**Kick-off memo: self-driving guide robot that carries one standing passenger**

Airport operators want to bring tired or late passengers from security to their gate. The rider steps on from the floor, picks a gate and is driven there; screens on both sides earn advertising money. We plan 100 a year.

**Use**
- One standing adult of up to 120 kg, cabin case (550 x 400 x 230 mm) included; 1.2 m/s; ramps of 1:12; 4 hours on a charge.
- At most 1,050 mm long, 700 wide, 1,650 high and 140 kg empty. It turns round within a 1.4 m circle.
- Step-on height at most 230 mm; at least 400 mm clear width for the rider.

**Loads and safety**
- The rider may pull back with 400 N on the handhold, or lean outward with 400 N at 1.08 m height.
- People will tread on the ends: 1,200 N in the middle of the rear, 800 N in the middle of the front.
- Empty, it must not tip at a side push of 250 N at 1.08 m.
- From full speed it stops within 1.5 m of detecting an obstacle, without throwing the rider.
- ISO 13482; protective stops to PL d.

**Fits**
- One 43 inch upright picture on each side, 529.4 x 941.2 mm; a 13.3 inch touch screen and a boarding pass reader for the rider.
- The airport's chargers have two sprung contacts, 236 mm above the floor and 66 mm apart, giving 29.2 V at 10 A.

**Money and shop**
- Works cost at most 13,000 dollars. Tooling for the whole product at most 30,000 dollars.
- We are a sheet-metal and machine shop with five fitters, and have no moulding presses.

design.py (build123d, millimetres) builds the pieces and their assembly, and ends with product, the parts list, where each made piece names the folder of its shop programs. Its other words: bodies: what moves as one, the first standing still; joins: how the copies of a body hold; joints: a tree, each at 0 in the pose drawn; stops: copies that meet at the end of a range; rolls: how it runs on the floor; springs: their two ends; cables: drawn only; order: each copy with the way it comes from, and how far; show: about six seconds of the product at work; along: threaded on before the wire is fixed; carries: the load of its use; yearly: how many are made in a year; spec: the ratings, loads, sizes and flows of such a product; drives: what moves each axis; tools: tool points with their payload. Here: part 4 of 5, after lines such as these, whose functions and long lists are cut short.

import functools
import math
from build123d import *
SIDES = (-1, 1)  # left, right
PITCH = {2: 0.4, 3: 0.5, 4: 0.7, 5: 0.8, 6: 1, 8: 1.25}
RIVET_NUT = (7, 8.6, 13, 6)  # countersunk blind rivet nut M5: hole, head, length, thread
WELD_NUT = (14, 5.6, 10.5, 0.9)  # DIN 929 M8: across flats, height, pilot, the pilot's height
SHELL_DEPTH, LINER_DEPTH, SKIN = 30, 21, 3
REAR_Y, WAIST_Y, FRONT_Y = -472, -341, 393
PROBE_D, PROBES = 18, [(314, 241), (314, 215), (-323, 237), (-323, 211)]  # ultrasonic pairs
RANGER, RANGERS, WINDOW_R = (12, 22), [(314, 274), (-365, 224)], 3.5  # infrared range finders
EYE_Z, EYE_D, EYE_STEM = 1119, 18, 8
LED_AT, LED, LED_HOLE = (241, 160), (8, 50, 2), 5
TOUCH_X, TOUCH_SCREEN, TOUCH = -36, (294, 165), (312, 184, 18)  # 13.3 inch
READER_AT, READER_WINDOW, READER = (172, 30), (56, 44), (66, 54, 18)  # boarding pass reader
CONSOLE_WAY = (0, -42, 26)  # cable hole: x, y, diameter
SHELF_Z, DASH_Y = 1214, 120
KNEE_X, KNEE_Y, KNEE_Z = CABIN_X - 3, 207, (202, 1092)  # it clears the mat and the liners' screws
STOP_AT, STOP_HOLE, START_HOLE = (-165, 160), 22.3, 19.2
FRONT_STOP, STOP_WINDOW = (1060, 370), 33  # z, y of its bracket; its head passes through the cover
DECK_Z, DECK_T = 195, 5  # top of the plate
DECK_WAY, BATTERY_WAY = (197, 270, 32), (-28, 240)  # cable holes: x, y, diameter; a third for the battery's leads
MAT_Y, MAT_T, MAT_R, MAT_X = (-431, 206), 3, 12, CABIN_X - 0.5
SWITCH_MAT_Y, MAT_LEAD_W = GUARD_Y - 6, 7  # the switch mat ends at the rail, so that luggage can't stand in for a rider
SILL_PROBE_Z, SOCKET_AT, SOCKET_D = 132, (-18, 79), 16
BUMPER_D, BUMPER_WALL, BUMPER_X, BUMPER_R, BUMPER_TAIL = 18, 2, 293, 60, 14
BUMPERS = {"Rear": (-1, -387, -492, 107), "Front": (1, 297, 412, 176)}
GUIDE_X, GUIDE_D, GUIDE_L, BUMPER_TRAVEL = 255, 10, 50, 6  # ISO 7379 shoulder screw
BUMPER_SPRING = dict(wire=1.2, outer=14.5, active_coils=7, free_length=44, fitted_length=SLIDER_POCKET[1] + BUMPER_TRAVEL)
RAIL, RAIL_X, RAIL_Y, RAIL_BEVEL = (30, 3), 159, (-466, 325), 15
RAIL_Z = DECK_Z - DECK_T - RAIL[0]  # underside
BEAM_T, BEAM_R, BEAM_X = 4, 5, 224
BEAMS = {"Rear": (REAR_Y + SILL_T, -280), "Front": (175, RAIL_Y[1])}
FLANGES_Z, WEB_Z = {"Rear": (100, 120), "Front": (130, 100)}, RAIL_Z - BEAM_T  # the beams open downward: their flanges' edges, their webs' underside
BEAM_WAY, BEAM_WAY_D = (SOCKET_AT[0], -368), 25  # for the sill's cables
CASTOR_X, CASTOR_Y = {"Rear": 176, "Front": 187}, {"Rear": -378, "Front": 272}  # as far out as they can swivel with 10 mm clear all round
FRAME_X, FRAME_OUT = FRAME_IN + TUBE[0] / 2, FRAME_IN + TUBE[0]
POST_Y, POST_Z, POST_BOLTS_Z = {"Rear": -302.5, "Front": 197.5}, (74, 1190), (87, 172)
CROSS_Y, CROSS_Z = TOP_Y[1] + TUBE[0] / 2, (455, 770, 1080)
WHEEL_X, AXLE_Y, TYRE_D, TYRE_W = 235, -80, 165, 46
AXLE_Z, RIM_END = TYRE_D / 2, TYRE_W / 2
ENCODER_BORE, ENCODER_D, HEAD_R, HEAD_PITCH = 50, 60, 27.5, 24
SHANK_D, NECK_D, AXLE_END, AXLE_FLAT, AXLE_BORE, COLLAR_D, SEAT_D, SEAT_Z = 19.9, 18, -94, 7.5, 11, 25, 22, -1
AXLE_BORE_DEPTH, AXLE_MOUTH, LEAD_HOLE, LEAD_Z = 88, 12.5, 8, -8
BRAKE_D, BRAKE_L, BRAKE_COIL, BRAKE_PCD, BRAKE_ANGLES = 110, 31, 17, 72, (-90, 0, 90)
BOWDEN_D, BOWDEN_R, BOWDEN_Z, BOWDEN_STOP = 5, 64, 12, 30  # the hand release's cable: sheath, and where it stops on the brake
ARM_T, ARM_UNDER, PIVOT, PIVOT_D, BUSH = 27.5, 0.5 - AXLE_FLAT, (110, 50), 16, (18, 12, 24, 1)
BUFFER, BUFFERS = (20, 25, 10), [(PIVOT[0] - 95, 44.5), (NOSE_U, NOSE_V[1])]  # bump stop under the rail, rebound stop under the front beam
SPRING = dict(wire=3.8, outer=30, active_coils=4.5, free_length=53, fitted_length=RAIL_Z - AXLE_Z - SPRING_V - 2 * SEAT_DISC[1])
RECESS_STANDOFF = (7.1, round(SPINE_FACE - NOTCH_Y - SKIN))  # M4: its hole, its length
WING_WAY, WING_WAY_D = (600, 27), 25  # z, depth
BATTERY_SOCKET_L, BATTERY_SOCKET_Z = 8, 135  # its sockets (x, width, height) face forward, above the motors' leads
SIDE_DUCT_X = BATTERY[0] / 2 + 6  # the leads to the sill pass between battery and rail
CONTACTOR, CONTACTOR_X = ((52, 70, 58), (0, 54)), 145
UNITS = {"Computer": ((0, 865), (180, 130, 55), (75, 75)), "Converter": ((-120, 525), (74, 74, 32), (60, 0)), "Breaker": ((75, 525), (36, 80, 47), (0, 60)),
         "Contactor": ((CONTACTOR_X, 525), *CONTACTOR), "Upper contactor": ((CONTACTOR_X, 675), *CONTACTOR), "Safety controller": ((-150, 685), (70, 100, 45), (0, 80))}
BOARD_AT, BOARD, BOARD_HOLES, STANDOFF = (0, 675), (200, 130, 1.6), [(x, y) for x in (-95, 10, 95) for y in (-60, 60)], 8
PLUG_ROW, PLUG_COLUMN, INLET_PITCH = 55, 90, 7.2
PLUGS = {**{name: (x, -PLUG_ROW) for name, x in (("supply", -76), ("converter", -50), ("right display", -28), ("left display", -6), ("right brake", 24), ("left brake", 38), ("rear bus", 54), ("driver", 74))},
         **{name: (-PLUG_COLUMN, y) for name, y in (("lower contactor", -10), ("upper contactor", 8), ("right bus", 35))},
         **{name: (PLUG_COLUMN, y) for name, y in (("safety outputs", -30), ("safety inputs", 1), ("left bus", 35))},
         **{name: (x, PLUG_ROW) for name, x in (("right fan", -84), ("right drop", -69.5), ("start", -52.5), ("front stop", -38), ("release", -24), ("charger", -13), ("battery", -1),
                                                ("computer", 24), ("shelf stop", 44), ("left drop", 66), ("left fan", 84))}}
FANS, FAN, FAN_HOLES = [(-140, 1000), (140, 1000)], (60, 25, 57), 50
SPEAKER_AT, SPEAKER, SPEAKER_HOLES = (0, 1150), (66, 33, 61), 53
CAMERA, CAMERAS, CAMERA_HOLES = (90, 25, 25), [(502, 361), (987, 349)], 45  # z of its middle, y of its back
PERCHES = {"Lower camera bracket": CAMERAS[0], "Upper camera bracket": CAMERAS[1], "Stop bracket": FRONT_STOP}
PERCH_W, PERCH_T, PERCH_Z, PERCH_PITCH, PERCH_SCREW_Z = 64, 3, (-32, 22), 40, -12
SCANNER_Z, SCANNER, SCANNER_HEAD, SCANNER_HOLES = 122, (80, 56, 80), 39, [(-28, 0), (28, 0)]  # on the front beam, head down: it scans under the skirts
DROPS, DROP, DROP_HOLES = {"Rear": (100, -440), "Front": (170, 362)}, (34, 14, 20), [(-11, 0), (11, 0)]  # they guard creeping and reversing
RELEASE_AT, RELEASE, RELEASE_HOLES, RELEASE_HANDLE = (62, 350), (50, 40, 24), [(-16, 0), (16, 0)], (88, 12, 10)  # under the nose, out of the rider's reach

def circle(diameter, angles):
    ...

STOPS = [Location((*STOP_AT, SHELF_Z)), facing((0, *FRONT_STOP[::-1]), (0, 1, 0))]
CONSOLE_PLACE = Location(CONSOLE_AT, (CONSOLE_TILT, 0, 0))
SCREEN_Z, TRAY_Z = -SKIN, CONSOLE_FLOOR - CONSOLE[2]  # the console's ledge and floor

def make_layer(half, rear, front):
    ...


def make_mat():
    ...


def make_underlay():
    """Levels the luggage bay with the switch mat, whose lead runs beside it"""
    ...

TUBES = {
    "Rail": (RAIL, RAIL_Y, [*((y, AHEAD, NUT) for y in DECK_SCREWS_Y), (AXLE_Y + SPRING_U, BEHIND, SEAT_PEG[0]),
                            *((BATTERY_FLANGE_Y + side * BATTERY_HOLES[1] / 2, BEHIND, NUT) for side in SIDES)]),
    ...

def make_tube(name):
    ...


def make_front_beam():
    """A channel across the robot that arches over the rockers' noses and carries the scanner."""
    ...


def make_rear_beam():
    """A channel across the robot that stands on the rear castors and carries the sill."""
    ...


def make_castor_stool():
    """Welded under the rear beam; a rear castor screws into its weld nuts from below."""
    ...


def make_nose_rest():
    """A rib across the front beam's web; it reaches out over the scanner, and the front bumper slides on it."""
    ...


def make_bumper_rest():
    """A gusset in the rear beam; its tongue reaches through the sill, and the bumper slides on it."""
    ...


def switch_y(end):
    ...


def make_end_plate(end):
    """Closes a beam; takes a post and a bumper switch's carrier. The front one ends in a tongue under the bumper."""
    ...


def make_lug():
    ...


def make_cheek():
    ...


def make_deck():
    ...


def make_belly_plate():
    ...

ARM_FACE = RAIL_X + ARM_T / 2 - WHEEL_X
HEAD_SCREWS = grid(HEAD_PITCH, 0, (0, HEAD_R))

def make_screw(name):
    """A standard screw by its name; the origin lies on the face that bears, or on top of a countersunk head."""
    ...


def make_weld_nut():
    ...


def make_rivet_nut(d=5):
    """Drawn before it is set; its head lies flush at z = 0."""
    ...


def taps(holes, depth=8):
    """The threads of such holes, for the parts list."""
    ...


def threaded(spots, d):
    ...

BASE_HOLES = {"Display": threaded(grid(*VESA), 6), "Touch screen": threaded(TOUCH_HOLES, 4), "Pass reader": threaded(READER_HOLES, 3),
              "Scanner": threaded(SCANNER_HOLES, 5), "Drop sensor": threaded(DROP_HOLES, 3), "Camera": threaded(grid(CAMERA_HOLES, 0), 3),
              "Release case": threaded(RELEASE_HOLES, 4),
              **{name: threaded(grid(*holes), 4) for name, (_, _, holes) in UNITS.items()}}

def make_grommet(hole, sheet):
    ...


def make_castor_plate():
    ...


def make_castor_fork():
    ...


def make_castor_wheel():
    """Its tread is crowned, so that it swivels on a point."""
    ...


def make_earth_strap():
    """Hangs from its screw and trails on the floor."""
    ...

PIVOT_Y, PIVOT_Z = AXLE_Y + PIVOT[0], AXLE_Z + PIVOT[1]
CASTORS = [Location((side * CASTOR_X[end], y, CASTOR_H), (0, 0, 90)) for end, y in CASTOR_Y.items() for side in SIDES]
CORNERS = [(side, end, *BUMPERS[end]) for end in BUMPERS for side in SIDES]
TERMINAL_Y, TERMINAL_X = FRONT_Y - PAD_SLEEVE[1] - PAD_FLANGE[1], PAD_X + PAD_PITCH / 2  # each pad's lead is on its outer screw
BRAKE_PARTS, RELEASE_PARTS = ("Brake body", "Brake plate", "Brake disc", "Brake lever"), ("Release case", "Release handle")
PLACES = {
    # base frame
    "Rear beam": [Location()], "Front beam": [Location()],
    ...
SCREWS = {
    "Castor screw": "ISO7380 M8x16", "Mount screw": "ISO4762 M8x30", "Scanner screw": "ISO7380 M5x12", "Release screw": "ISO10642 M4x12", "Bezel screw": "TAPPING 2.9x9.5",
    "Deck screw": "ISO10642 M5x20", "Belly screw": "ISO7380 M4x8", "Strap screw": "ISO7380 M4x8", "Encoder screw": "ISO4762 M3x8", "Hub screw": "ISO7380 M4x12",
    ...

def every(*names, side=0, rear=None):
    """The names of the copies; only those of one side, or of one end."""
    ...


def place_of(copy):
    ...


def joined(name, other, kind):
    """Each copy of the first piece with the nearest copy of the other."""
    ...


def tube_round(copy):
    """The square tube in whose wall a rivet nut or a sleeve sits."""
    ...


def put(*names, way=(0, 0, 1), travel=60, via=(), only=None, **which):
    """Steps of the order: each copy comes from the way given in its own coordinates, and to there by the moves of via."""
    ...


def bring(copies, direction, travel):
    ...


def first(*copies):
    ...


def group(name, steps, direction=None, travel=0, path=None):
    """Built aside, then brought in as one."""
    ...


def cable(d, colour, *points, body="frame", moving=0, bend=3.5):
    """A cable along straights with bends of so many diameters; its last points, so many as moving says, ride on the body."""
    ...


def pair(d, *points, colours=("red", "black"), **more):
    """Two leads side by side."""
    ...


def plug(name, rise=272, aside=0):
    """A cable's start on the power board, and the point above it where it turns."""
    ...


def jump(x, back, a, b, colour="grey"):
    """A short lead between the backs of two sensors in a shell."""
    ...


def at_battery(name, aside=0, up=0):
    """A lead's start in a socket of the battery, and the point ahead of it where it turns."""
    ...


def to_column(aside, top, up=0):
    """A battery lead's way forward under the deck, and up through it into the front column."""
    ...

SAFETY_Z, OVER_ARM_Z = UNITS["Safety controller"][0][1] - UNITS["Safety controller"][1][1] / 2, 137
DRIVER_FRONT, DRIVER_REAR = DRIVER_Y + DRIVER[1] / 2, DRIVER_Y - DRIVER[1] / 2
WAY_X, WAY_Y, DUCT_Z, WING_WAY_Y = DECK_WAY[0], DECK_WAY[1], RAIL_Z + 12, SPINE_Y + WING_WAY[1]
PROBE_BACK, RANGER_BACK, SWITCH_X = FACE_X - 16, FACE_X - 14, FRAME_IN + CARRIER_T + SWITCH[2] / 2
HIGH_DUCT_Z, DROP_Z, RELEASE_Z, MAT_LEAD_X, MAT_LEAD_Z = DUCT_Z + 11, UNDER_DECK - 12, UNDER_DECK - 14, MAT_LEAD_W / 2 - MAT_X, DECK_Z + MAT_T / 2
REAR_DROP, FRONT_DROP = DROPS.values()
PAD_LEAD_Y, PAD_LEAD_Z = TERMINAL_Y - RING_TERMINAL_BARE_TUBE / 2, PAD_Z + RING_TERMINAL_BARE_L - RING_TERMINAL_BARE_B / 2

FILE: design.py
def side_cables(side, hand):
    s, arm, end = side, f"{hand} arm", WHEEL_X + AXLE_END
    (front_upper, front_lower, rear_upper, rear_lower), (front_ranger, rear_ranger) = PROBES, RANGERS
    brake, bus, power, fan, drop = (plug(f"{hand} {name}", rise) for name, rise in (("brake", 312), ("bus", 308), ("display", 292), ("fan", 304), ("drop", 324)))
    pull_x, pull_z, release_x = s * (WHEEL_X + ARM_FACE + BOWDEN_Z), AXLE_Z + BOWDEN_R, RELEASE_AT[0] + s * 10
    coil_x, across_y = s * (WHEEL_X + ARM_FACE + BRAKE_COIL / 2), PIVOT_Y - 39
    hub = lambda x, y, z: (s * (WHEEL_X + z), AXLE_Y + y, AXLE_Z + x)
    eye = place_of("Wing eye-1") * Pos(0, 0, -9), place_of("Wing eye-1") * Pos(0, 0, -22)
    return [
        # phases and thermistor, then encoder and Hall sensors: from the driver into the hollow axle
        cable(6, "black", (s * 45, DRIVER_REAR, 70), (s * 45, -12, 70), (s * 45, AXLE_Y - 2, AXLE_Z), (s * end, AXLE_Y - 2, AXLE_Z), hub(0, -2, LEAD_Z), body=arm, moving=5),
        cable(3.5, "grey", (s * 57, DRIVER_REAR, 70), (s * 57, -12, 70), (s * 57, AXLE_Y + 3, AXLE_Z), (s * end, AXLE_Y + 3, AXLE_Z), hub(0, 3, LEAD_Z), body=arm, moving=5),
        # their leads inside the motor, out of the axle's cross hole to the windings and the encoder head
        *(cable(1.8, colour, hub(0, y, LEAD_Z + 1), hub(35, y, LEAD_Z + 1), body=arm, moving=2) for y, colour in ((-2, "yellow"), (0, "green"), (2, "blue"))),
        cable(1.8, "grey", hub(0, 0, LEAD_Z - 2), hub(20, 0, LEAD_Z - 2), hub(20, -s * HEAD_R, LEAD_Z - 2), hub(7, -s * HEAD_R, LEAD_Z - 2), body=arm, moving=6),
        *pair(1.8, *brake, (brake[1][0], 312, 580), (s * 182, 312, 580), (s * 182, 312, 330), (s * (WAY_X + 5), WAY_Y + 5, 260), (s * (WAY_X + 5), WAY_Y + 5, DUCT_Z + 4),
              (s * (WAY_X + 5), 120, DUCT_Z + 4), (s * 192, 60, 130), (s * 192, 20, AXLE_Z), (coil_x, -12, AXLE_Z), (coil_x, AXLE_Y + BRAKE_D / 2, AXLE_Z), body=arm, moving=3),
        # the brake's hand release: a Bowden cable's sheath, and the end of its wire
        cable(BOWDEN_D, "black", (release_x, RELEASE_AT[1] - RELEASE[1] / 2, RELEASE_Z), (release_x, 165, RELEASE_Z), (release_x, 110, pull_z), (release_x, across_y, pull_z), (pull_x, across_y, pull_z),
              (pull_x, AXLE_Y + BOWDEN_STOP, pull_z), body=arm, moving=2, bend=8),
        cable(1.5, "grey", (pull_x, AXLE_Y + BOWDEN_STOP, pull_z), (pull_x, AXLE_Y + 3, pull_z), body=arm, moving=2),
        # side display: supply and video
        *pair(2.4, *power, (power[1][0], 292, 588), (s * 120, 292, 588), (s * 160, WING_WAY_Y + 4, WING_WAY[0]), (s * FRAME_OUT, WING_WAY_Y + 4, WING_WAY[0])),
        cable(5, "black", (s * 90, WING_WAY_Y - 2, 830), (s * 150, WING_WAY_Y - 2, 830), (s * 150, 300, 790), (s * 150, 300, WING_WAY[0] + 4), (s * 160, WING_WAY_Y - 2, WING_WAY[0] + 4),
              (s * FRAME_OUT, WING_WAY_Y - 2, WING_WAY[0] + 4)),
        *pair(1.5, *fan, (s * 140, 304, fan[1][2]), (s * 140, 250, 900), (s * 140, 250, FANS[0][1] - FAN[0] / 2)),
        # the wall's bus runs from sensor to sensor; it also carries a loop for each bumper switch, and the tail lamp
        cable(4, "grey", *bus, (s * 178, *bus[1][1:]), (s * 178, bus[1][1], WING_WAY[0] - 4), (s * 178, WING_WAY_Y - 2, WING_WAY[0] - 4), (s * 225, WING_WAY_Y - 2, WING_WAY[0] - 4), (s * 225, WING_WAY_Y - 2, 400),
              (s * 225, front_ranger[0], 330), (s * 225, front_ranger[0], front_ranger[1] + 4), (s * RANGER_BACK, front_ranger[0], front_ranger[1] + 4)),
        jump((s * RANGER_BACK, s * PROBE_BACK), s * 250, (front_ranger[0], front_ranger[1] - 4), (front_upper[0], front_upper[1] + 3)),
        jump((s * PROBE_BACK, s * PROBE_BACK), s * 250, (front_upper[0], front_upper[1] - 3), (front_lower[0], front_lower[1] + 3)),
        *pair(1.2, (s * PROBE_BACK, front_lower[0] + 4, front_lower[1]), (s * 250, front_lower[0] + 4, front_lower[1]), (s * SWITCH_X, 352, front_lower[1]), (s * SWITCH_X, 352, BUMPERS["Front"][3] + 8),
              (s * SWITCH_X, switch_y("Front") + 9.3, BUMPERS["Front"][3] + 8)),
        cable(3, "grey", (s * PROBE_BACK, front_lower[0] - 4, front_lower[1]), (s * 246, front_lower[0] - 4, front_lower[1]), (s * 246, 270, 207), (s * 265, 235, 207), (s * 265, -250, 207),
              (s * 265, -290, 190), (s * 265, -335, 190), (s * 246, rear_ranger[0], 190), (s * 246, rear_ranger[0], rear_ranger[1] - 4), (s * RANGER_BACK, rear_ranger[0], rear_ranger[1] - 4)),
        jump((s * RANGER_BACK, s * PROBE_BACK), s * 252, (rear_ranger[0], rear_ranger[1] + 4), (rear_upper[0] - 3, rear_upper[1] + 3)),
        jump((s * PROBE_BACK, s * PROBE_BACK), s * 250, (rear_upper[0], rear_upper[1] - 3), (rear_lower[0], rear_lower[1] + 3)),
        *pair(1.2, (s * PROBE_BACK, rear_lower[0] - 2, rear_lower[1] - 3), (s * SWITCH_X, rear_lower[0] - 2, rear_lower[1] - 3), (s * SWITCH_X, rear_lower[0] - 2, 153), (s * SWITCH_X, -445, 153),
              (s * SWITCH_X, -445, BUMPERS["Rear"][3] + 8), (s * SWITCH_X, switch_y("Rear") - 9.3, BUMPERS["Rear"][3] + 8)),
        *pair(1.5, (s * PROBE_BACK, rear_lower[0] - 5, rear_lower[1]), (s * 248, rear_lower[0] - 5, rear_lower[1]), (s * 248, rear_lower[0] - 5, LED_AT[1]),
              (s * LED_AT[0], -420, LED_AT[1]), (s * LED_AT[0], REAR_Y, LED_AT[1])),
        cable(2.5, "grey", *drop, (s * 190, *drop[1][1:]), (s * 190, drop[1][1], 330), (s * (WAY_X + 8), WAY_Y, 250), (s * (WAY_X + 8), WAY_Y, DROP_Z), (s * (WAY_X + 8), FRONT_DROP[1], DROP_Z),
              (s * (FRONT_DROP[0] + DROP[0] / 2), FRONT_DROP[1], DROP_Z)),
        *([cable(2.5, "grey", (s * PROBE_BACK, rear_upper[0] + 1, rear_upper[1] + 4), (s * 244, rear_upper[0] + 1, rear_upper[1] + 4), (s * 244, rear_upper[0] + 1, 980), (s * 244, -448, 1020),
                 (s * 244, -448, EYE_Z - 30), tuple(eye[1].position), tuple(eye[0].position))] if side < 0 else []),
    ]


def console_point(x, y, z):
    return tuple((CONSOLE_PLACE * Pos(x, y, z)).position)

# Rail          source                                     load
# 25.6 V 32 A   battery, through the breaker               both contactors in series; power board (30 A plug, 10 A at the end of a charge)
# 25.6 V 30 A   contactors                                 servo driver: two hub motors, 6 A each rated, 15 A peak, with their encoders and Hall sensors
# 25.6 V 4.3 A  power board, fused 7.5 A, switched         two displays; all loads on the battery's voltage are good for 20 to 30 V
# 25.6 V 2.9 A  power board, fused 5 A, switched           converter
# 25.6 V 0.3 A  power board, fused 1 A, switched           fans, tail lamps
# 25.6 V 3.1 A  power board, fused 5 A                     safety controller and scanner; through relay 1 the upper contactor's coil, through relay 2 the lower one's and the
#                                                          driver's precharge resistor, and through both in series the two brake coils
# 12 V 10 A     converter                                  computer, which feeds touch screen, pass reader, cameras and speaker
# 5 V 0.5 A     regulator on the power board, fused 0.5 A  its controller, the wall buses, drop sensors, sill probe; it reads the battery's data port and switches displays and converter off
# 29.2 V 10 A   charging pads, or the socket               the battery's charge port, which leaves them dead off the charger
# The safety controller opens both contactors and drops the brakes, whatever the board's controller or the computer does:
#   after a ramp, until the start button resets it either contact of a stop button, or too sharp a turn: stop category 1, a watched ramp of 1.2 m/s2 and 1 s at most
#   at once, until the start button resets it      the brake release, the charger's plug, a mirror contact that sticks, overspeed, a ramp that is not kept
#   after a ramp, and it starts again by itself    the scanner's two safety outputs; the mat changing its state while the wheels turn
#   at once, and then only creeping away is free   the front or the rear bumper's loop; the front or the rear drop sensors' loop
# The mat has an input and test pulses of its own, and only chooses the mode: ridden (starts at 0.5 m/s2, no reversing) or empty (guiding, returning, docking).
# The controller watches speed and direction on both motors' encoders and Hall sensors, and sets the scanner's field by them: 1.5 m at 1.2 m/s, of which 0.25 s and a ramp of 0.8 m/s2 take 1.2.
# With no field (reversing, the last of docking) it allows 0.06 m/s, from which the robot stops within the bumpers' travel.
# In a turn it lets the wheels' speeds differ by 0.049 m/s at most, so that no corner swings faster than 0.06 m/s; more brings the stop buttons' ramp, as brakes dropped at full speed could throw the rider.
# Each lead ends in a keyed plug, and the harness is tied every 150 mm; plugs and ties are not drawn
CABLES = [
    cable(5, "red", *at_battery("power", 5, 10), *to_column(7, 300), (75, 262, 420), (75, 262, 485)),
    cable(5, "red", (83, 262, 565), (83, 262, 585), (108, 262, 612), (108, 262, 738), (CONTACTOR_X, 262, 738), (CONTACTOR_X, 262, 710)),
    cable(5, "red", (CONTACTOR_X, 262, 640), (CONTACTOR_X, 262, 560)),
    cable(5, "red", (CONTACTOR_X, 262, 490), (CONTACTOR_X, 262, 440), (WAY_X - 7, WAY_Y - 4, 425), (WAY_X - 7, WAY_Y - 4, DUCT_Z), (WAY_X - 7, 152, DUCT_Z), (WAY_X - 7, 152, OVER_ARM_Z),
          (40, 152, OVER_ARM_Z), (40, 152, 70), (40, DRIVER_FRONT, 70)),
    cable(5, "black", at_battery("power", 5, -10)[0], (25, 152, BATTERY_SOCKET_Z - 10), (25, 152, 70), (25, DRIVER_FRONT, 70)),
    cable(4.5, "red", *plug("supply", 280, INLET_PITCH / 2), (68, 262, 585), (68, 262, 565)),
    cable(4.5, "black", *at_battery("power", -8, 10), *to_column(1, 320), (105, 325, 450), (105, 325, 590), *plug("supply", 325, -INLET_PITCH / 2)[::-1]),
    cable(3, "grey", *at_battery("data"), *to_column(-2, 340, 6), (-60, 340, 445), (-60, 340, 580), *plug("battery", 340)[::-1]),
    # each contactor's coil and mirror contact; the safety controller's inputs and outputs
    cable(3.5, "grey", *plug("upper contactor"), (CONTACTOR_X - CONTACTOR[0][0] / 2, *plug("upper contactor")[1][1:])),
    cable(3.5, "grey", *plug("lower contactor", 284), (100, 284, 600), (128, 268, 582), (128, 268, 560)),
    *(cable(5, "grey", *plug(name), (-115, *plug(name)[1][1:])) for name in ("safety inputs", "safety outputs")),
    *pair(2.4, *plug("converter", 280), (50, 280, 582), (-110, 280, 582), (-110, 252, 582), (-110, 252, 562)),
    *pair(2.4, (-135, 252, 562), (-135, 252, 590), (-107, 252, 615), (-107, 252, 750), (-70, 252, 775), (-70, 252, 800)),
    cable(4, "grey", *plug("computer", 268), (-PLUGS["computer"][0], 268, 800)),
    cable(4, "grey", *plug("driver", 276), (-186, *plug("driver", 276)[1][1:]), (-186, 276, 300), (-WAY_X + 5, WAY_Y - 5, 240), (-WAY_X + 5, WAY_Y - 5, DUCT_Z), (-WAY_X + 5, 152, DUCT_Z), (-WAY_X + 5, 152, OVER_ARM_Z),
          (-40, 152, OVER_ARM_Z), (-40, 152, 70), (-40, DRIVER_FRONT, 70)),
    # straight to the safety controller: the encoders and Hall sensors from the driver; the scanner's supply, safety outputs and field inputs; the mat
    cable(3.5, "yellow", (-182, 250, SAFETY_Z), (-182, 250, 300), (-WAY_X - 2, WAY_Y - 8, 240), (-WAY_X - 2, WAY_Y - 8, DUCT_Z), (-WAY_X - 2, 161, DUCT_Z), (-WAY_X - 2, 161, OVER_ARM_Z),
          (-25, 161, OVER_ARM_Z), (-25, 161, 70), (-25, DRIVER_FRONT, 70)),
    cable(4.5, "yellow", (-170, 274, SAFETY_Z), (-170, 274, 330), (-WAY_X, WAY_Y, 240), (-WAY_X, WAY_Y, HIGH_DUCT_Z), (-WAY_X, 350, HIGH_DUCT_Z), (-85, 350, HIGH_DUCT_Z), (-85, 350, SCANNER_Z),
          (-SCANNER[0] / 2, 350, SCANNER_Z)),
    cable(2.5, "yellow", (-174, 246, SAFETY_Z), (-174, 246, 430), (-176, 222, 400), (-176, 222, MAT_LEAD_Z), (-205, 216, MAT_LEAD_Z), (MAT_LEAD_X, 200, MAT_LEAD_Z),
          (MAT_LEAD_X, SWITCH_MAT_Y - 3.5, MAT_LEAD_Z)),
    # four cores each: two channels
    cable(4, "yellow", *plug("shelf stop", 300), (-100, 300, 745), (-100, 300, 1130), (-100, 197, 1130), (STOP_AT[0], 197, 1130), (STOP_AT[0], 197, 1175), (STOP_AT[0], STOP_AT[1] + 19, 1175)),
    cable(4, "yellow", *plug("front stop", 308), (55, 308, 760), (55, 308, 1063), (5, 308, 1063), (5, FRONT_STOP[1] - 47, 1063)),
    cable(3.5, "grey", *plug("start", 300), (100, 300, 745), (100, 300, 1130), (100, 197, 1130), (-STOP_AT[0], 197, 1130), (-STOP_AT[0], 197, 1160), (-STOP_AT[0], STOP_AT[1], 1160), (-STOP_AT[0], STOP_AT[1], SHELF_Z - 30)),
    # the switches of the brake release and of the charging socket
    cable(2.5, "yellow", *plug("release", 342), (172, 342, 560), (172, 342, 330), (WAY_X + 8, WAY_Y - 5, 250), (WAY_X + 8, WAY_Y - 5, HIGH_DUCT_Z), (WAY_X + 8, 346, HIGH_DUCT_Z),
          (RELEASE_AT[0] + RELEASE[0] / 2, 346, HIGH_DUCT_Z)),
    cable(2.5, "yellow", *plug("charger", 346), (166, 346, 560), (166, 346, 330), (WAY_X + 1, WAY_Y, 250), (WAY_X + 1, WAY_Y, HIGH_DUCT_Z), (WAY_X + 1, 332, HIGH_DUCT_Z), (104, 332, HIGH_DUCT_Z),
          (104, -15, HIGH_DUCT_Z), (SIDE_DUCT_X, -58, HIGH_DUCT_Z), (SIDE_DUCT_X, -320, HIGH_DUCT_Z),
          (BEAM_WAY[0] + 5, BEAM_WAY[1] - 3, HIGH_DUCT_Z), (BEAM_WAY[0] + 5, BEAM_WAY[1] - 3, SOCKET_AT[1]), (SOCKET_AT[0] + 5, REAR_Y + 18, SOCKET_AT[1])),
    *(cable(d, "black", (x + 60, 262, 930), (x + 60, 262, 1205), (x, 251, 1265), (x, 251, 1304), (x, 205, 1338), console_point(x, CONSOLE_WAY[1], -50), *ends) for d, x, ends in
      ((5, -6, [console_point(-6, CONSOLE_WAY[1], SCREEN_Z - TOUCH[2])]), (4, 0, [console_point(0, CONSOLE_WAY[1], SCREEN_Z - TOUCH[2])]))),
    cable(3, "black", console_point(TOUCH_X + TOUCH[0] / 2, READER_AT[1], SCREEN_Z - 7), console_point(READER_AT[0] - READER[0] / 2, READER_AT[1], SCREEN_Z - 7)),
    *pair(1.5, (-60, 262, 930), (-60, 262, SPEAKER_AT[1]), (-22.5, 262, SPEAKER_AT[1])),
    cable(3.5, "black", (-40, 275, 930), (-40, 275, CAMERAS[1][0]), (-40, *CAMERAS[1][::-1])),
    cable(3.5, "black", (-40, 280, 800), (-40, 280, 770), (-40, 330, 740), (-40, 330, CAMERAS[0][0]), (-40, *CAMERAS[0][::-1])),
    cable(4, "blue", (-90, 288, 880), (-168, 288, 880), (-168, 288, 330), (-WAY_X + 5, WAY_Y + 5, 250), (-WAY_X + 5, WAY_Y + 5, DUCT_Z), (-WAY_X + 5, 336, DUCT_Z), (-72, 336, DUCT_Z), (-72, 336, SCANNER_Z + 14), (-SCANNER[0] / 2, 336, SCANNER_Z + 14)),
    # the rear bus runs from sensor to sensor: both rear drop sensors with their loop, then the sill's probe
    cable(3, "grey", *plug("rear bus", 330), (-174, *plug("rear bus", 330)[1][1:]), (-174, 330, 330), (-WAY_X - 2, WAY_Y + 10, 250), (-WAY_X - 2, WAY_Y + 10, DUCT_Z), (-WAY_X - 2, 342, DUCT_Z), (-60, 342, DUCT_Z),
          (-60, -15, DUCT_Z), (-SIDE_DUCT_X, -58, DUCT_Z), (-SIDE_DUCT_X, -320, DUCT_Z), (-REAR_DROP[0], -400, DROP_Z), (-REAR_DROP[0], REAR_DROP[1] + DROP[1] / 2, DROP_Z)),
    cable(3, "grey", *((side * (REAR_DROP[0] - DROP[0] / 2), REAR_DROP[1], DROP_Z) for side in SIDES)),
    cable(3, "grey", (REAR_DROP[0], REAR_DROP[1] + DROP[1] / 2, DROP_Z), (REAR_DROP[0], -400, DROP_Z), (BEAM_WAY[0] - 2, BEAM_WAY[1] - 6, DROP_Z), (BEAM_WAY[0] - 2, BEAM_WAY[1] - 6, SILL_PROBE_Z),
          (0, -415, SILL_PROBE_Z), (0, REAR_Y + 16, SILL_PROBE_Z)),
    *pair(3, (SOCKET_AT[0], REAR_Y + 18, SOCKET_AT[1]), (BEAM_WAY[0], BEAM_WAY[1] + 3, SOCKET_AT[1]), (BEAM_WAY[0], BEAM_WAY[1] + 3, DUCT_Z + 2), (SIDE_DUCT_X, -320, DUCT_Z),
          (SIDE_DUCT_X, at_battery("charger")[1][1], DUCT_Z), *at_battery("charger")[::-1]),
    *(cable(4, colour, *at_battery("dock", side * 4), *to_column(2 * side - 6, 290), (side * TERMINAL_X, PAD_LEAD_Y, 290),
            (side * TERMINAL_X, PAD_LEAD_Y, PAD_LEAD_Z)) for side, colour in zip(SIDES, ("black", "red"))),
    *side_cables(-1, "left"), *side_cables(1, "right"),
]


# ================================================================ product
def made(name, material, finish, folder=None, **more):
    return {name: {"folder": folder or name.lower().replace(" ", "_"), "material": material, "finish": finish, **more}}


def bought(name, what, material, finish, grams, **more):
    return {name: {"bought": what, "material": material, "finish": finish, "grams": grams, **more}}


def thread(male, d, pitch, low, high):
    return {"male": male, "d": d, "pitch": pitch, "from": [0, 0, low], "to": [0, 0, high]}


def stop_angle(u, v, ceiling):
    """How far a rocker turns until the buffer at (u, v) meets the frame at that height."""
    reach, top = abs(u - PIVOT[0]) + BUFFER[0] / 2, v + BUFFER[1] - PIVOT[1]
    return round(math.degrees(math.asin((ceiling - PIVOT_Z) / math.hypot(reach, top)) - math.atan2(top, reach)), 2)


HANDS = {"left": -1, "right": 1}
BUMP, DROOP = stop_angle(*BUFFERS[0], RAIL_Z), stop_angle(*BUFFERS[1], WEB_Z)
CASTOR_NAMES = [f"{end.lower()} {hand}" for end in CASTOR_Y for hand in HANDS]
STEEL, BLACK, WHITE, DARK = "mild steel S235", "black paint", "#e4e7e8 plastic", "#1c1d20 plastic"
GLOSS, ORANGE, LIT = "#0e0f12 plastic", "#ff6a2b plastic", "#b4dcf8 plastic"
MOTOR = "outer-rotor frameless hub motor 120 x 28, 24 V, 8 N m, 20 N m peak, Hall sensors"
BRAKE = "hollow spring-applied brake 20 N m, 24 V 25 W, 110 x 31, with hand release"
RELEASE_LEVER = "latching brake release lever for two Bowden cables, with break contact"
ENCODER = "axial magnetic ring encoder 60 x 50, 16384 steps"
CASTOR = "plate castor 75 x 25, crowned polyurethane on a ball bearing, 100 high, 125 kg"
STOP = "mushroom emergency stop switch 22 mm, metal collar, twist release, 2 NC"
SAFETY_CONTROLLER = "configurable two-channel safety controller 24 V 5 W: 16 pulse-tested inputs, mat input, speed monitor for two axes and the difference between them, 4 field outputs, two force-guided relays with 2 NO of 6 A each"
SADDLE_CLIP = "self-adhesive wire saddle 21 x 21"
RIVET_NUTS = ("Rail nut", "Battery nut", "Wall nut", "Spine nut", "Knee nut")
START_BUTTON, CHARGE_SOCKET = "start push button 19 mm, momentary, 2 NO", "charging socket 16 mm, 2 poles 10 A and a contact that the plug opens"

PIECES = {
    **{k: v for name in ("Rear beam", "Front beam", "Rear end plate", "Front end plate", "Cheek", "Lug", "Bumper rest", "Nose rest", "Castor stool", "Ear", "Belly plate", "Sill", "Rear bumper", "Front bumper", *TUBES)
       for k, v in made(name, STEEL, BLACK).items()},
    **{k: v for hand in ("Left", "Right") for name, material, finish in (("shell", "ABS", WHITE), ("liner", "ABS", DARK), ("tail lens", "resin", ORANGE), ("flash", "resin", ORANGE))
       for k, v in made(f"{hand} {name}", material, finish).items()},
    **made("Front cover", "ABS", WHITE), **made("Knee panel", "ABS", DARK), **made("Recess", "ABS", DARK), **made("Shell block", "ABS", WHITE), **made("Shell cleat", "ABS", WHITE),
    **made("Display bezel", "ABS", GLOSS), **made("Console bezel", "acrylic", GLOSS), **made("Mat", "rubber", "black rubber"), **made("Underlay", "rubber", "black rubber"),
    **made("Nosing", "rubber", "black rubber"),
    **made("Left horn", "PA12", "#e4e7e8 paint"), **made("Right horn", "PA12", "#e4e7e8 paint"), **made("Console tray", "ABS", WHITE), **made("Dock block", "acetal (POM)", DARK),
    **made("Post sleeve", STEEL, BLACK, "crush_sleeve"), **made("Cross sleeve", STEEL, BLACK, "crush_sleeve"), **made("Console rib", "aluminium 5052-H32", "aluminium"),
    **{k: v for name in ("Deck", "Spine", *PERCHES) for k, v in made(name, "aluminium 5052-H32", "aluminium").items()},
    **made("Grip", "stainless steel 304", "stainless steel"), **made("Luggage rail", "stainless steel 304", "stainless steel"), **made("Bar flange", "stainless steel 304", "stainless steel"),
    **made("Hub", "aluminium 6061-T6", "aluminium"), **made("Hub cover", "aluminium 6061-T6", "aluminium"), **made("Arm", "aluminium 6061-T6", "aluminium"),
    **made("Axle", "alloy steel 42CrMo4", "blackened steel"), **made("Pivot pin", "alloy steel 42CrMo4", "blackened steel"), **made("Axle cap", STEEL, "zinc steel"),
    **made("Castor mount", STEEL, "zinc steel"), **made("Guide cone", "stainless steel 304", "stainless steel"), **made("Guide washer", "stainless steel 304", "stainless steel"),
    **made("Lower spring seat", "acetal (POM)", "white plastic", "spring_seat"), **made("Upper spring seat", "acetal (POM)", "white plastic", "spring_seat"),
    **made("Suspension spring", "spring steel", "blackened steel"), **made("Bumper spring", "stainless steel 304", "stainless steel"),
    **made("Bumper slider", "acetal (POM)", DARK), **made("Tube plug", "acetal (POM)", DARK), **made("Switch carrier", STEEL, "zinc steel"),
    **made("Charging pad", "copper", "nickel"), **made("Pad sleeve", "brass C360", "nickel"), **made("Power board", "FR4", "green plastic"),
    **{name: {"bought": size} for name, size in SCREWS.items()}, "Cleat screw": {"bought": SCREWS["Cleat screw"], "finish": "blackened steel"},
    **{name: {"bought": size} for name, size in {"Driver nut": "CLINCH M4",
                                                 "Cross nut": "ISO7040 M8", "Pad nut": "ISO10511 M4", "Cover nut": "CLINCH M4", "Bracket nut": "CLINCH M4", "Speaker nut": "CLINCH M3",
                                                 "Standoff": f"STANDOFF M3x{STANDOFF}", "Recess standoff": f"STANDOFF M4x{RECESS_STANDOFF[1]}",
                                                 "Main bearing inner": "BEARING 6004", "Main bearing outer": "BEARING 6004",
                                                 "End bearing inner": "BEARING 6903", "End bearing outer": "BEARING 6903"}.items()},
    **{k: v for name in RIVET_NUTS for k, v in bought(name, "countersunk blind rivet nut M5", "zinc steel", "zinc steel", 1.6,
                                                      threads=[thread(False, 5, PITCH[5], RIVET_NUT[3] - RIVET_NUT[2], -RIVET_NUT[2])]).items()},
    **bought("Castor plate", CASTOR, "zinc steel", "zinc steel", 153), **bought("Castor fork", CASTOR, "zinc steel", "zinc steel", 194), **bought("Castor wheel", CASTOR, "rubber", "grey", 87),
    **bought("Castor nut", "hexagon weld nut DIN 929 M8", STEEL, BLACK, 5.3, threads=[thread(False, 8, PITCH[8], -WELD_NUT[3], WELD_NUT[1])]),
    **bought("Shell washer", "heavy washer DIN 7349 M4, 12 x 1.6, zinc steel", "zinc steel", "zinc steel", 1.2),
    **bought("Pad washer", "spring lock washer M4, DIN 127 B, 4.1 x 7.6 x 0.9", "zinc steel", "zinc steel", 0.2), **bought("Pad terminal", "bare ring terminal 2.5 mm2, M4", "copper, tinned", "tin", 1.2),
    **bought("Stator", MOTOR, "laminated silicon steel", "steel", 1170, threads=[{**t, "from": [*t["from"][:2], SEAT_Z], "to": [*t["to"][:2], SEAT_Z + 7]} for t in taps(threaded(HEAD_SCREWS, 3))]),
    **bought("Windings", MOTOR, "copper", "copper", 100), **bought("Magnet ring", MOTOR, "steel ring with neodymium magnets", "nickel", 440),
    **bought("Encoder ring", ENCODER, "steel", "blackened steel", 35), **bought("Encoder head", ENCODER, "pbt", "green plastic", 5),
    **bought("Brake body", BRAKE, STEEL, "zinc steel", 1250, threads=taps(threaded(circle(BRAKE_PCD, BRAKE_ANGLES), 5), 10)),
    **bought("Brake plate", BRAKE, STEEL, "steel", 240), **bought("Brake disc", BRAKE, "steel hub, disc with linings", "#5a4632 plastic", 110), **bought("Brake lever", BRAKE, STEEL, "zinc steel", 6),
    **bought("Release case", RELEASE_LEVER, "aluminium", "black paint", 120, threads=taps(BASE_HOLES["Release case"])), **bought("Release handle", RELEASE_LEVER, "aluminium", "red paint", 35),
    **bought("Tyre", "solid rubber tyre 165 x 46, 150 kg", "rubber", "black rubber", 350),
    **bought("Key", "parallel key DIN6885 A 6 x 6 x 14, steel C45", "steel C45", "bright steel", 3.6),
    **bought("Bush", "flanged composite bush 16 x 18 x 12, flange 24", "mild steel strip with sintered bronze and PTFE lining", "tin-plated steel", 6.4),
    **bought("Buffer", "rubber bump stop 20 x 25, stud M6 x 10", "rubber", "black rubber", 14, threads=[thread(True, 6, 1, 0, -BUFFER[2])]),
    **bought("Circlip", "shaft circlip DIN 471 16 x 1, groove 15.2 x 1.1", "spring steel", "blackened steel", 0.7, flexible=True),
    **bought("Axle circlip", "shaft circlip DIN 471 18 x 1.2, groove 17 x 1.3", "spring steel", "blackened steel", 1.1, flexible=True),
    **bought("Guide screw", "shoulder screw 10 x 50, M8, ISO 7379, 12.9", "alloy steel 12.9", "blackened steel", 45, threads=[thread(True, 8, 1.25, -2.8, -13)]),
    **bought("Bumper switch", "subminiature microswitch 20 x 10 x 6.4, 5 A 250 V, solder", "pbt", "black plastic", 1.6),
    **bought("Earth strap", "antistatic strap 14 x 2, conductive rubber", "rubber", "black rubber", 5),
    **bought("Liner plug", "hole plug 13 mm, flat head 16.5, panel 0.8 to 3.2", "pa66", "black plastic", 0.7),
    **bought("Deck clip", SADDLE_CLIP, "pa66", "white plastic", 1.5), **bought("Belly clip", SADDLE_CLIP, "pa66", "white plastic", 1.5),
    **bought("Axle grommet", "rubber lead sleeve for an 8 mm hole", "rubber", "black rubber", 0.2),
    **bought("Deck grommet", "rubber grommet for a 32 mm hole, 5 mm panel", "rubber", "black rubber", 5),
    **bought("Beam grommet", "rubber grommet for a 25 mm hole, 4 mm panel", "rubber", "black rubber", 3),
    **bought("Spine grommet", "rubber grommet for a 25 mm hole, 2 mm panel", "rubber", "black rubber", 3),
    **bought("Battery", "lithium iron phosphate battery pack 25.6 V 40 Ah, with protection board, main fuse, thermistor, RS-485 data port and a fused, reverse-blocked charge port, all sockets on one face", "steel case", "#2b4f8f paint", 10500),
    **bought("Servo driver", "two-channel servo driver 24 V, 15 A a channel, 30 A peak, RS-485, encoder and Hall signals passed through", "aluminium", "black paint", 450),
    **bought("Computer", "fanless navigation computer 12 V 35 W with inertial sensor and wireless link", "aluminium", "dark grey paint", 1300, threads=taps(BASE_HOLES["Computer"])),
    **bought("Converter", "DC converter 24 V to 12 V, 10 A", "aluminium", "aluminium", 280, threads=taps(BASE_HOLES["Converter"])),
    **bought("Breaker", "panel-mount DC circuit breaker 32 A, main switch and fuse", "PA6", "white plastic", 200, threads=taps(BASE_HOLES["Breaker"])),
    **{k: v for name in ("Contactor", "Upper contactor")
       for k, v in bought(name, "DC contactor 50 A with mirror contact, coil 24 V 3 W", "PA6", "grey plastic", 260, threads=taps(BASE_HOLES[name])).items()},
    **bought("Safety controller", SAFETY_CONTROLLER, "PA6", "yellow plastic", 280, threads=taps(BASE_HOLES["Safety controller"])),
    **bought("Fan", "axial fan 60 x 60 x 25, 24 V 2 W", "pbt", "black plastic", 64), **bought("Speaker", "voice loudspeaker 66 square, 8 ohm, 5 W", "zinc steel", "black paint", 138),
    **bought("Camera", "depth camera, USB, 90 x 25 x 25", "aluminium", "black paint", 75, threads=taps(BASE_HOLES["Camera"], 4)),
    **bought("Scanner", "safety laser scanner 270 degrees, PL d, 80 x 80 x 95, 24 V 6 W, two safety outputs, switched fields to 5 m, Ethernet", "aluminium", "black paint", 800,
             threads=taps(BASE_HOLES["Scanner"], 10)),
    **bought("Drop sensor", "time-of-flight drop sensor 5 V, with a contact that is closed while it sees the floor", "PC", "black plastic", 10, threads=taps(BASE_HOLES["Drop sensor"])),
    **bought("Probe", "snap-in ultrasonic sensor 18 mm, 5 V, for 3 mm panels", "PP", "black plastic", 8), **bought("Sill probe", "snap-in ultrasonic sensor 18 mm, 5 V, for 1.5 mm panels", "PP", "black plastic", 8),
    **bought("Range finder", "snap-in infrared range sensor 12 x 22, 5 V", "PP", "black plastic", 5), **bought("Wing eye", "infrared proximity sensor 18 mm, 5 V", "PC", "black plastic", 3),
    **bought("Tail lamp", "amber LED strip 24 V 0.5 W, 8 x 50", "FR4", "orange plastic", 1), **bought("Switch mat", "four-wire safety switch mat 456 x 275 x 3, 24 V", "PVC", "dark grey plastic", 410),
    **bought("Display", "43 inch edge-lit open-frame LCD display with wide-range input, 24 V 47 W", "steel and glass", LIT, 7000, threads=taps(BASE_HOLES["Display"], 10)),
    **bought("Touch screen", "13.3 inch open-frame touch display with bonded cover glass, 12 V 8 W", "steel and glass", LIT, 750, threads=taps(BASE_HOLES["Touch screen"])),
    **bought("Pass reader", "bar code reader module, USB", "PC", "#3a4452 plastic", 45, threads=taps(BASE_HOLES["Pass reader"])),
    **bought("Display glass", "toughened glass 550 x 960 x 4", "glass", "clear", 5280), **bought("Glass tape", "double-sided glazing spacer tape 8 x 5, firm foam", "foam", "black rubber", 60),
    **bought("Stop body", STOP, "pa6", "chrome", 14, threads=[thread(True, 22, 1.5, -13, -0.5)]), **bought("Stop head", STOP, "pa6", "red plastic", 9),
    **bought("Stop nut", STOP, "pa6", "grey plastic", 4, threads=[thread(False, 22, 1.5, 0, 6)]), **bought("Stop contacts", STOP, "pa6", "grey plastic", 28),
    **bought("Start button", START_BUTTON, "stainless steel 304", "stainless steel", 22, threads=[thread(True, 19, 1, -14, -0.5)]),
    **bought("Start nut", START_BUTTON, "brass", "nickel", 4, threads=[thread(False, 19, 1, 0, 3)]),
    **bought("Socket", CHARGE_SOCKET, "zinc", "chrome", 12, threads=[thread(True, SOCKET_D, 1, -10, -0.5)]), **bought("Socket nut", CHARGE_SOCKET, "zinc", "nickel", 3, threads=[thread(False, SOCKET_D, 1, 0, 3)]),
}

ON_ARM = ("Arm", "Bush", "Axle cap", "Cap screw", "Buffer", "Lower spring seat", "Castor mount", "Mount screw", "Axle", "Axle circlip", "Axle grommet", "Key",
          "Stator", "Windings", "Encoder head", "Encoder screw", "Main bearing inner", "End bearing inner", "Brake body", "Brake plate", "Brake lever", "Brake screw")
ON_WHEEL = ("Hub", "Hub cover", "Hub screw", "Magnet ring", "Encoder ring", "Tyre", "Main bearing outer", "End bearing outer", "Brake disc")
BODIES = {
    "frame": ["Rear beam-1"],
    **{f"{hand} arm": every(*ON_ARM, side=side) + every("Castor plate", "Castor screw", side=side, rear=False) for hand, side in HANDS.items()},
    **{f"{hand} wheel": every(*ON_WHEEL, side=side) for hand, side in HANDS.items()},
    **{f"{name} fork": [f"Castor fork-{k + 1}"] for k, name in enumerate(CASTOR_NAMES)},
    **{f"{name} castor wheel": [f"Castor wheel-{k + 1}"] for k, name in enumerate(CASTOR_NAMES)},
    **{f"{end.lower()} bumper": [f"{end} bumper-1", *every("Bumper slider", "Bumper screw", "Tube plug", rear=end == "Rear")] for end in BUMPERS},
}

JOINS = [
    # MIG fillet welds of the base and the wall frames, made in jigs; TIG on the two stainless bars, and round the sleeves, ground flush
    *([rail, f"{end} beam-1", "weld"] for rail in every("Rail") for end in BEAMS),
    *(join for end in BEAMS for join in joined(f"{end} end plate", f"{end} beam", "weld")), *joined("Cheek", "Rail", "weld"),
    *joined("Bumper rest", "Rear beam", "weld"), *joined("Nose rest", "Front beam", "weld"), *joined("Castor stool", "Rear beam", "weld"), *joined("Castor nut", "Castor stool", "weld"),
    *([lug, every(f"{end} end plate", side=side)[0], "weld"] for lug, (side, end, *_) in zip(every("Lug"), CORNERS)),
    *(join for name in ("Top rail", "Upper mount", "Lower mount", "Bottom rail") for end in POST_Y for join in joined(name, f"{end} post", "weld")), *joined("Wing tube", "Rear post", "weld"),
    *([ear, every("Rear post" if place_of(ear).position.Y < 0 else "Front post", side=place_of(ear).position.X)[0], "weld"] for ear in every("Ear")),
    *([sleeve, tube_round(sleeve), "weld"] for sleeve in every("Post sleeve", "Cross sleeve")),
    *([flange, bar, "weld"] for flange, bar in zip(every("Bar flange"), ("Grip-1", "Luggage rail-1") * 2)),
    # Bushes and clinch nuts come oversize for their holes and are drawn at the size of the hole
    *(join for name, other in (("Stator", "Axle"), ("Main bearing outer", "Hub cover"), ("End bearing outer", "Hub"),
                               ("Driver nut", "Belly plate"), ("Axle grommet", "Axle"), ("Tyre", "Hub"), ("Bush", "Arm"), ("Lower spring seat", "Arm"), ("Upper spring seat", "Rail"),
                               ("Cover nut", "Spine"), ("Speaker nut", "Spine"), ("Standoff", "Spine"), ("Recess standoff", "Spine")) for join in joined(name, other, "press")),
    *([nut, every(*PERCHES)[k // 2], "press"] for k, nut in enumerate(every("Bracket nut"))),
    *([nut, tube_round(nut), "crimp"] for nut in every(*RIVET_NUTS)),
    # retaining compound on magnet and encoder rings, solvent cement on the blocks, gap-filling methacrylate on the cleats, epoxy on lenses and eye, foam tape on the console's bezel, glass, lamps and clips, contact cement on the nosing, peelable tape on the mats
    *(join for name, other in (("Magnet ring", "Hub"), ("Encoder ring", "Hub cover"), ("Glass tape", "Display"), ("Display glass", "Glass tape"), ("Console bezel", "Console tray"),
                               ("Switch mat", "Deck"), ("Underlay", "Deck"), ("Mat", "Switch mat"), ("Mat", "Underlay"), ("Tail lamp", "Sill"), ("Nosing", "Sill"), ("Wing eye", "Left shell"),
                               ("Deck clip", "Deck"), ("Belly clip", "Belly plate")) for join in joined(name, other, "glue")),
    *([copy, f"{hand.title()} shell-1", kind] for hand, side in HANDS.items()
      for name, kind in (("Shell block", "glue"), ("Shell cleat", "glue"), (f"{hand.title()} tail lens", "glue"), (f"{hand.title()} flash", "glue"), ("Probe", "snap"), ("Range finder", "snap")) for copy in every(name, side=side)),
    *([copy, f"{hand.title()} liner-1", "snap"] for hand, side in HANDS.items() for copy in every("Liner plug", side=side)),
    *(join for name, other in (("Sill probe", "Sill"), ("Deck grommet", "Deck"), ("Spine grommet", "Spine"), ("Beam grommet", "Rear beam"), ("Circlip", "Pivot pin"), ("Axle circlip", "Axle"))
      for join in joined(name, other, "snap")),
]

ABOVE, BELOW, FORWARD, REARWARD = (0, 0, 1), (0, 0, -1), (0, 1, 0), (0, -1, 0)


def drive_steps(hand, side):
    """Cover and hub take their bearings under the press, and slide onto the axle in a guide; the motor takes its brake and its rocker, and is pinned under the rail."""
    out, into, mine = (side, 0, 0), (-side, 0, 0), lambda *names: every(*names, side=side)
    cover = [*first(*mine("Hub cover")), *bring(mine("Main bearing inner", "Main bearing outer"), out, 20), *bring(mine("Encoder ring"), out, 20)]
    hub = [*first(*mine("Hub")), *bring(mine("End bearing inner", "End bearing outer"), into, 60), *bring(mine("Magnet ring"), into, 50), *bring(mine("Tyre"), into, 60)]
    arm = [*first(*mine("Arm")), *put("Bush", side=side), *bring(mine("Castor mount"), ABOVE, 60), *put("Mount screw", side=side), *put("Buffer", "Lower spring seat", side=side)]
    unit = [*first(*mine("Axle")), *put("Key", "Axle grommet", side=side), *bring(mine("Stator", "Windings"), out, 60), *bring(mine("Encoder head"), into, 100), *put("Encoder screw", side=side, travel=100),
            *group(f"{hand} cover", cover, into, 90), *group(f"{hand} hub", hub, out, 70), *put("Hub screw", side=side),
            *bring(mine(*BRAKE_PARTS), into, 70), *group(f"{hand} arm", arm, into, 40), *bring(mine("Axle circlip"), into, 10), *put("Brake screw", side=side),
            *put("Axle cap", side=side), *put("Cap screw", side=side), *put("Suspension spring", side=side, travel=100)]
    return [*group(f"{hand} drive", unit, BELOW, 150), *bring(mine("Pivot pin"), into, 60), *put("Keeper screw", side=side), *bring(mine("Circlip"), out, 10)]


def display_steps(hand, side):
    """Glass and bezel go on the display on the bench."""
    unit = [*first(*every("Display", side=side)), *put("Glass tape", side=side), *put("Display glass", side=side), *put("Display bezel", side=side), *put("Bezel screw", side=side)]
    return group(f"{hand} display", unit, (side, 0, 0), 60)


def wall_steps(hand, side):
    mine = lambda *names: every(*names, side=side)
    frame = [*first(*mine("Rear post", "Front post")), *put("Post sleeve", side=side, travel=30),
             *bring(mine("Bottom rail", "Lower mount", "Upper mount", "Top rail", "Wing tube"), (side, 0, 0), 40), *bring(mine("Ear"), (side, 0, 0), 40),
             *put("Wall nut", side=side)]
    return group(f"{hand} wall frame", frame, (side, 0, 0), 100)


def shell_steps(hand, side):
    name = hand.title()
    shell = [*first(f"{name} shell-1"), *put("Shell block", "Shell cleat", side=side, way=BELOW), *put("Probe", "Range finder", side=side), *bring([f"{name} flash-1"], (side, 0, 0), 40),
             *bring([f"{name} tail lens-1"], (0, -1, 0.1), 110), *(put("Wing eye") if side < 0 else [])]
    return group(f"{hand} shell", shell, (side, 0, 0), 100)


def stop_steps(k):
    out = list((STOPS[k] * Pos(0, 0, 1)).position - STOPS[k].position)
    back = [-v for v in out]
    return [*bring([f"Stop body-{k + 1}", f"Stop head-{k + 1}"], out, 40), *bring([f"Stop nut-{k + 1}"], back, 15), *bring([f"Stop contacts-{k + 1}"], *((back, 40) if k else (FORWARD, 80)))]


def perch_steps(name):
    """A bracket takes its camera, or the front stop button, on the bench."""
    here = lambda at: abs(at.Z - PERCHES[name][0]) < PERCH_Z[1]
    unit = stop_steps(1) if name == "Stop bracket" else [*put("Camera", travel=30, only=here), *put("Camera screw", travel=20, only=here)]
    return group(name.lower(), [*first(f"{name}-1"), *put("Bracket nut", travel=20, only=here), *unit], FORWARD, 170)


ORDER = [
    *first("Rear beam-1", "Front beam-1"), *bring(every("Bumper rest"), (0, 1, -1), 100), *bring(every("Rail", "Nose rest"), ABOVE, 60),
    *(step for hand, side in HANDS.items() for step in group(f"{hand} stool", [*first(*every("Castor stool", side=side)), *put("Castor nut", side=side)], BELOW, 80)),
    *(step for side in SIDES for step in bring(every("Rear end plate", "Front end plate", side=side), (side, 0, 0), 40)),
    *bring(every("Cheek"), BELOW, 130), *put("Lug", way=(1, 0, 0)), *put("Rail nut", "Battery nut", "Beam grommet"), *put("Scanner", travel=100), *put("Scanner screw"),
    *put("Upper spring seat", travel=100), *drive_steps("left", -1), *drive_steps("right", 1),
    *(step for k in range(1, 5) for step in bring([f"Castor {part}-{k}" for part in ("plate", "fork", "wheel")], BELOW, 60)), *put("Castor screw", travel=100),
    *group("deck", [*first("Deck-1"), *put("Deck grommet", "Deck clip", "Drop sensor"), *put("Sensor screw"),
                    *group("dock", [*first("Dock block-1"), *put("Charging pad", "Pad sleeve"), *put("Pad screw"), *put("Pad terminal"), *put("Pad washer"), *put("Pad nut")], ABOVE, 60),
                    *put("Dock screw"), *put(*RELEASE_PARTS), *put("Release screw")], ABOVE, 120),
    *put("Deck screw"),
    *wall_steps("left", -1), *wall_steps("right", 1), *put("Post bolt"),
    *(step for k, z in enumerate(CROSS_Z, 1) for step in
      group(f"cross tube {k}", [*first(f"Cross tube-{k}"), *put("Cross sleeve", "Spine nut", "Knee nut", travel=30, only=lambda at: abs(at.Z - z) < 1)], FORWARD, 200)),
    *put("Cross bolt", travel=90), *put("Cross nut", travel=20),
    *put("Switch carrier"), *put("Carrier screw"), *put("Bumper switch"), *put("Switch screw"),

    *(step for k, (side, *_) in enumerate(CORNERS, 1) for step in
      group(f"slider {k}", [*first(f"Bumper slider-{k}"), *bring([f"Bumper spring-{k}"], (0, -CORNERS[k - 1][2], 0), 30)], (side, 0, 0), 60)),
    *put("Guide cone", travel=30), *put("Guide washer", way=(1, 0, 0)), *put("Guide screw", travel=90),
    *group("sill", [*first("Sill-1"), *bring(["Nosing-1"], (0, -1, 1), 60), *put("Sill probe", "Socket", "Tail lamp"), *put("Socket nut", travel=30)], REARWARD, 80),
    *put("Sill screw", only=lambda at: at.Z < DECK_Z),
    *shell_steps("left", -1), *shell_steps("right", 1),
    # The washers are captive on the shells' screws.
    *(step for name in ("Shell washer", "Shell screw") for step in
      (*put(name, travel=45, via=[[0, -900, 0]], only=lambda at: at.Z > DECK_Z), *put(name, travel=45, via=[[0, 0, -200]], only=lambda at: at.Z < DECK_Z))),
    *group("spine", [*first("Spine-1"), *put("Cover nut", "Speaker nut", "Spine grommet", travel=20), *put("Standoff", "Recess standoff", way=BELOW), *put(*UNITS, "Fan", "Speaker", "Power board", travel=170),
                     *(step for name in PERCHES for step in perch_steps(name)),
                     *put("Unit screw", "Fan screw"), *put("Board screw", "Speaker screw", travel=160)], FORWARD, 200), *put("Spine screw", travel=170),
    *({"put": [f"{hand.title()} liner-1"], "path": [[-side * 30, 0, 0], [0, -800, 0]]} for hand, side in HANDS.items()),
    *put("Sill screw", only=lambda at: at.Z > DECK_Z), *put("Liner screw", rear=False, travel=30, via=[[0, -720, 0]]),
    *(step for hand, side in HANDS.items() for step in group(f"{hand} horn", [*first(*every("Console rib", side=side)), *bring([f"{hand.title()} horn-1"], (side, 0, 0), 30),
                                                                             *put("Horn screw", side=side)], ABOVE, 220)), *put("Rib screw", travel=300),
    *group("recess", [*first("Recess-1"), *stop_steps(0), *put("Start button"), *put("Start nut", travel=32)], path=[[0, -20, -2], [0, -700, 0]]),
    *put("Dash screw", "Recess screw", travel=720), *put("Hood screw", travel=30, via=[[0, -700, 0]]),
    *put("Liner screw", rear=True, travel=30, via=[[0, -300, 0]]),
    *put("Console tray"), *put("Tray screw"), *put("Touch screen", "Pass reader"), *put("Touch screw", "Reader screw"), *put("Console bezel"),
    *bring(["Front cover-1"], FORWARD, 200), *put("Cover screw", "Cover tapping screw"),
    *({"put": [name], "path": [[0, 0, 20], [0, -720, 0]]} for name in ("Underlay-1", "Switch mat-1", "Mat-1")),
    # Displays and battery go into the closed robot, the way that they are changed; the battery is lifted in from below, screwed to the rails and then plugged in.
    *display_steps("left", -1), *display_steps("right", 1), *put("Display screw"), *put("Liner plug", travel=20),
    *put("Battery", way=BELOW, travel=190), *put("Battery screw", travel=190),
    # The knee panel comes in leaning back, drops into the deck's slots and swings upright.
    {"put": ["Knee panel-1"], "turn": {"at": [0, KNEE_Y + SKIN / 2, DECK_Z - DECK_T / 2], "axis": [1, 0, 0], "angle": 3}, "path": [[0, 0, 20], [0, -720, 0]]}, *put("Knee screw", travel=720),
    *(step for k, bar in enumerate(("Grip", "Luggage rail")) for step in
      group(bar.lower(), [*first(f"{bar}-1"), *(s for side in SIDES for s in bring([every("Bar flange", side=side)[k]], (side, 0, 0), 20))], REARWARD, 600)), *put("Flange screw", travel=30, via=[[0, 0, -40], [0, -700, 0]]),
    *put("Cleat screw", via=[[0, 0, -40], [0, -700, 0]]),
    *group("belly", [*first("Belly plate-1"), *put("Driver nut"), *put("Servo driver", "Belly clip"), *put("Driver screw")], BELOW, 160),
    *put("Belly screw", travel=160), *put("Earth strap", way=BELOW, travel=160), *put("Strap screw", travel=160),
    *(step for end, (way, *_) in BUMPERS.items() for step in group(f"{end.lower()} bumper", [*first(f"{end} bumper-1"), *put("Tube plug", rear=way < 0)], (0, way, 0), 160)), *put("Bumper screw"),
]

TOP_SPEED = 1200  # mm a second
product = {
    "name": "Rideable airport guide robot",
    "yearly": 100,
    "pieces": PIECES,
    "bodies": BODIES,
    "joins": JOINS,
    "joints": [
        *({"name": f"{hand} suspension", "type": "hinge", "on": "frame", "moves": f"{hand} arm", "at": [side * RAIL_X, PIVOT_Y, PIVOT_Z], "axis": [-1, 0, 0], "range": [-DROOP, BUMP]}
          for hand, side in HANDS.items()),
        *({"name": f"{hand} drive", "type": "hinge", "on": f"{hand} arm", "moves": f"{hand} wheel", "at": [side * WHEEL_X, AXLE_Y, AXLE_Z], "axis": [-1, 0, 0]} for hand, side in HANDS.items()),
        *({"name": f"{name} swivel", "type": "hinge", "on": base, "moves": f"{name} fork", "at": list(place.position), "axis": [0, 0, 1]}
          for name, base, place in zip(CASTOR_NAMES, ("frame", "frame", "left arm", "right arm"), CASTORS)),
        *({"name": f"{name} roll", "type": "hinge", "on": f"{name} fork", "moves": f"{name} castor wheel", "at": list(place.position), "axis": [-1, 0, 0]}
          for name, place in zip(CASTOR_NAMES, PLACES["Castor wheel"])),
        *({"name": f"{end.lower()} bump", "type": "slide", "on": "frame", "moves": f"{end.lower()} bumper", "at": [GUIDE_X, y, z], "axis": [0, -way, 0], "range": [0, BUMPER_TRAVEL]}
          for end, (way, y, _, z) in BUMPERS.items()),
    ],
    "stops": [
        *({"joint": f"{hand} suspension", "at": angle, "between": [buffer, other]} for hand, side in HANDS.items()
          for angle, buffer, other in zip((BUMP, -DROOP), every("Buffer", side=side), (*every("Rail", side=side), "Front beam-1"))),
        *({"joint": f"{end.lower()} bump", "at": at, "between": every("Bumper slider", other, side=-1, rear=end == "Rear")} for end in BUMPERS for at, other in ((0, "Guide cone"), (BUMPER_TRAVEL, "Lug"))),
    ],
    "springs": [
        *({"copy": copy, "from": [f"{hand} arm", list(place_of(copy).position)], "to": ["frame", list((place_of(copy) * Pos(0, 0, SPRING["fitted_length"])).position)]}
          for hand, copy in zip(HANDS, every("Suspension spring"))),
        *({"copy": copy, "from": ["frame", list(place_of(copy).position)], "to": [f"{end.lower()} bumper", list((place_of(copy) * Pos(0, 0, BUMPER_SPRING["fitted_length"])).position)]}
          for (_, end, *_), copy in zip(CORNERS, every("Bumper spring"))),
    ],
    "drives": [{"joint": f"{hand} drive", "by": every("Stator", "Magnet ring", side=side), "rated": 8, "peak": 20, "speed": round(math.degrees(TOP_SPEED / AXLE_Z)), "brake": True}
               for hand, side in HANDS.items()],
    "rolls": {"along": [0, 1, 0], "wheels": [*([f"{hand} drive", tyre] for hand, tyre in zip(HANDS, every("Tyre"))), *([f"{name} roll", wheel] for name, wheel in zip(CASTOR_NAMES, every("Castor wheel")))]},
    "tools": [{"on": "Deck-1", "at": [0, -270, DECK_Z], "payload_kg": 120}],
    "carries": [{"on": ["Mat-1"], "newtons": 1200}],
    "cables": CABLES,
    "order": ORDER,
    "show": [
        {"light": True, "seconds": 0.4},
        {"move": {"roll": 700}, "seconds": 1.8},
        {"move": {"front bump": BUMPER_TRAVEL}, "seconds": 0.5},
        {"move": {"front bump": 0}, "seconds": 0.5},
        {"move": {f"{name} swivel": 180 for name in CASTOR_NAMES}, "seconds": 0.8},
        {"move": {"roll": 0}, "seconds": 1.8},
        {"move": {f"{name} swivel": 360 for name in CASTOR_NAMES}, "seconds": 0.6},
    ],
    "spec": {"grams": 126000, "volts": 25.6, "watts": 230, "run_hours": 4, "size": [2 * (BUMPER_X + BUMPER_D / 2), BUMPERS["Front"][2] - BUMPERS["Rear"][2] + BUMPER_D, 1485],
             "loads": [{"on": "Grip-1", "newtons": 400, "way": [0, -1, 0]}, {"on": "Wing tube-2", "newtons": 400, "way": [1, 0, 0]},
                       *({"on": f"{end} bumper-1", "newtons": newtons, "way": [0, 0, -1], "at": [0, BUMPERS[end][2], BUMPERS[end][3] + BUMPER_D / 2]}
                         for end, newtons in (("Rear", 1200), ("Front", 800)))]},
}


def copies(name, piece=None):
    piece = piece or make_screw(SCREWS[name])
    return [place * piece for place in PLACES[name]]


if __name__ == "__main__":
    assembly = Compound(children=[
        *copies("Rear beam", make_rear_beam()),  # Rear beam
        *copies("Front beam", make_front_beam()),  # Front beam
        *copies("Rail", make_tube("Rail")),  # Rail
        *copies("Rear end plate", make_end_plate("Rear")),  # Rear end plate
        *copies("Front end plate", make_end_plate("Front")),  # Front end plate
        *copies("Cheek", make_cheek()),  # Cheek
        *copies("Lug", make_lug()),  # Lug
        *copies("Bumper rest", make_bumper_rest()),  # Bumper rest
        *copies("Nose rest", make_nose_rest()),  # Nose rest
        *copies("Castor stool", make_castor_stool()),  # Castor stool
        *copies("Beam grommet", make_grommet(BEAM_WAY_D, BEAM_T)),  # Beam grommet
        *copies("Castor plate", make_castor_plate()),  # Castor plate
        *copies("Castor fork", make_castor_fork()),  # Castor fork
        *copies("Castor wheel", make_castor_wheel()),  # Castor wheel
        *copies("Castor screw"),  # Castor screw
        *copies("Castor nut", make_weld_nut()),  # Castor nut
        *copies("Deck", make_deck()),  # Deck
        *copies("Deck screw"),  # Deck screw
        *copies("Rail nut", make_rivet_nut()),  # Rail nut
        *copies("Deck grommet", make_grommet(DECK_WAY[2], DECK_T)),  # Deck grommet
        *copies("Switch mat", make_layer(MAT_X, MAT_Y[0], SWITCH_MAT_Y)),  # Switch mat
        *copies("Underlay", make_underlay()),  # Underlay
        *copies("Mat", make_mat()),  # Mat
        *copies("Belly plate", make_belly_plate()),  # Belly plate
        *copies("Belly screw"),  # Belly screw
        *copies("Earth strap", make_earth_strap()),  # Earth strap
        *copies("Strap screw"),  # Strap screw
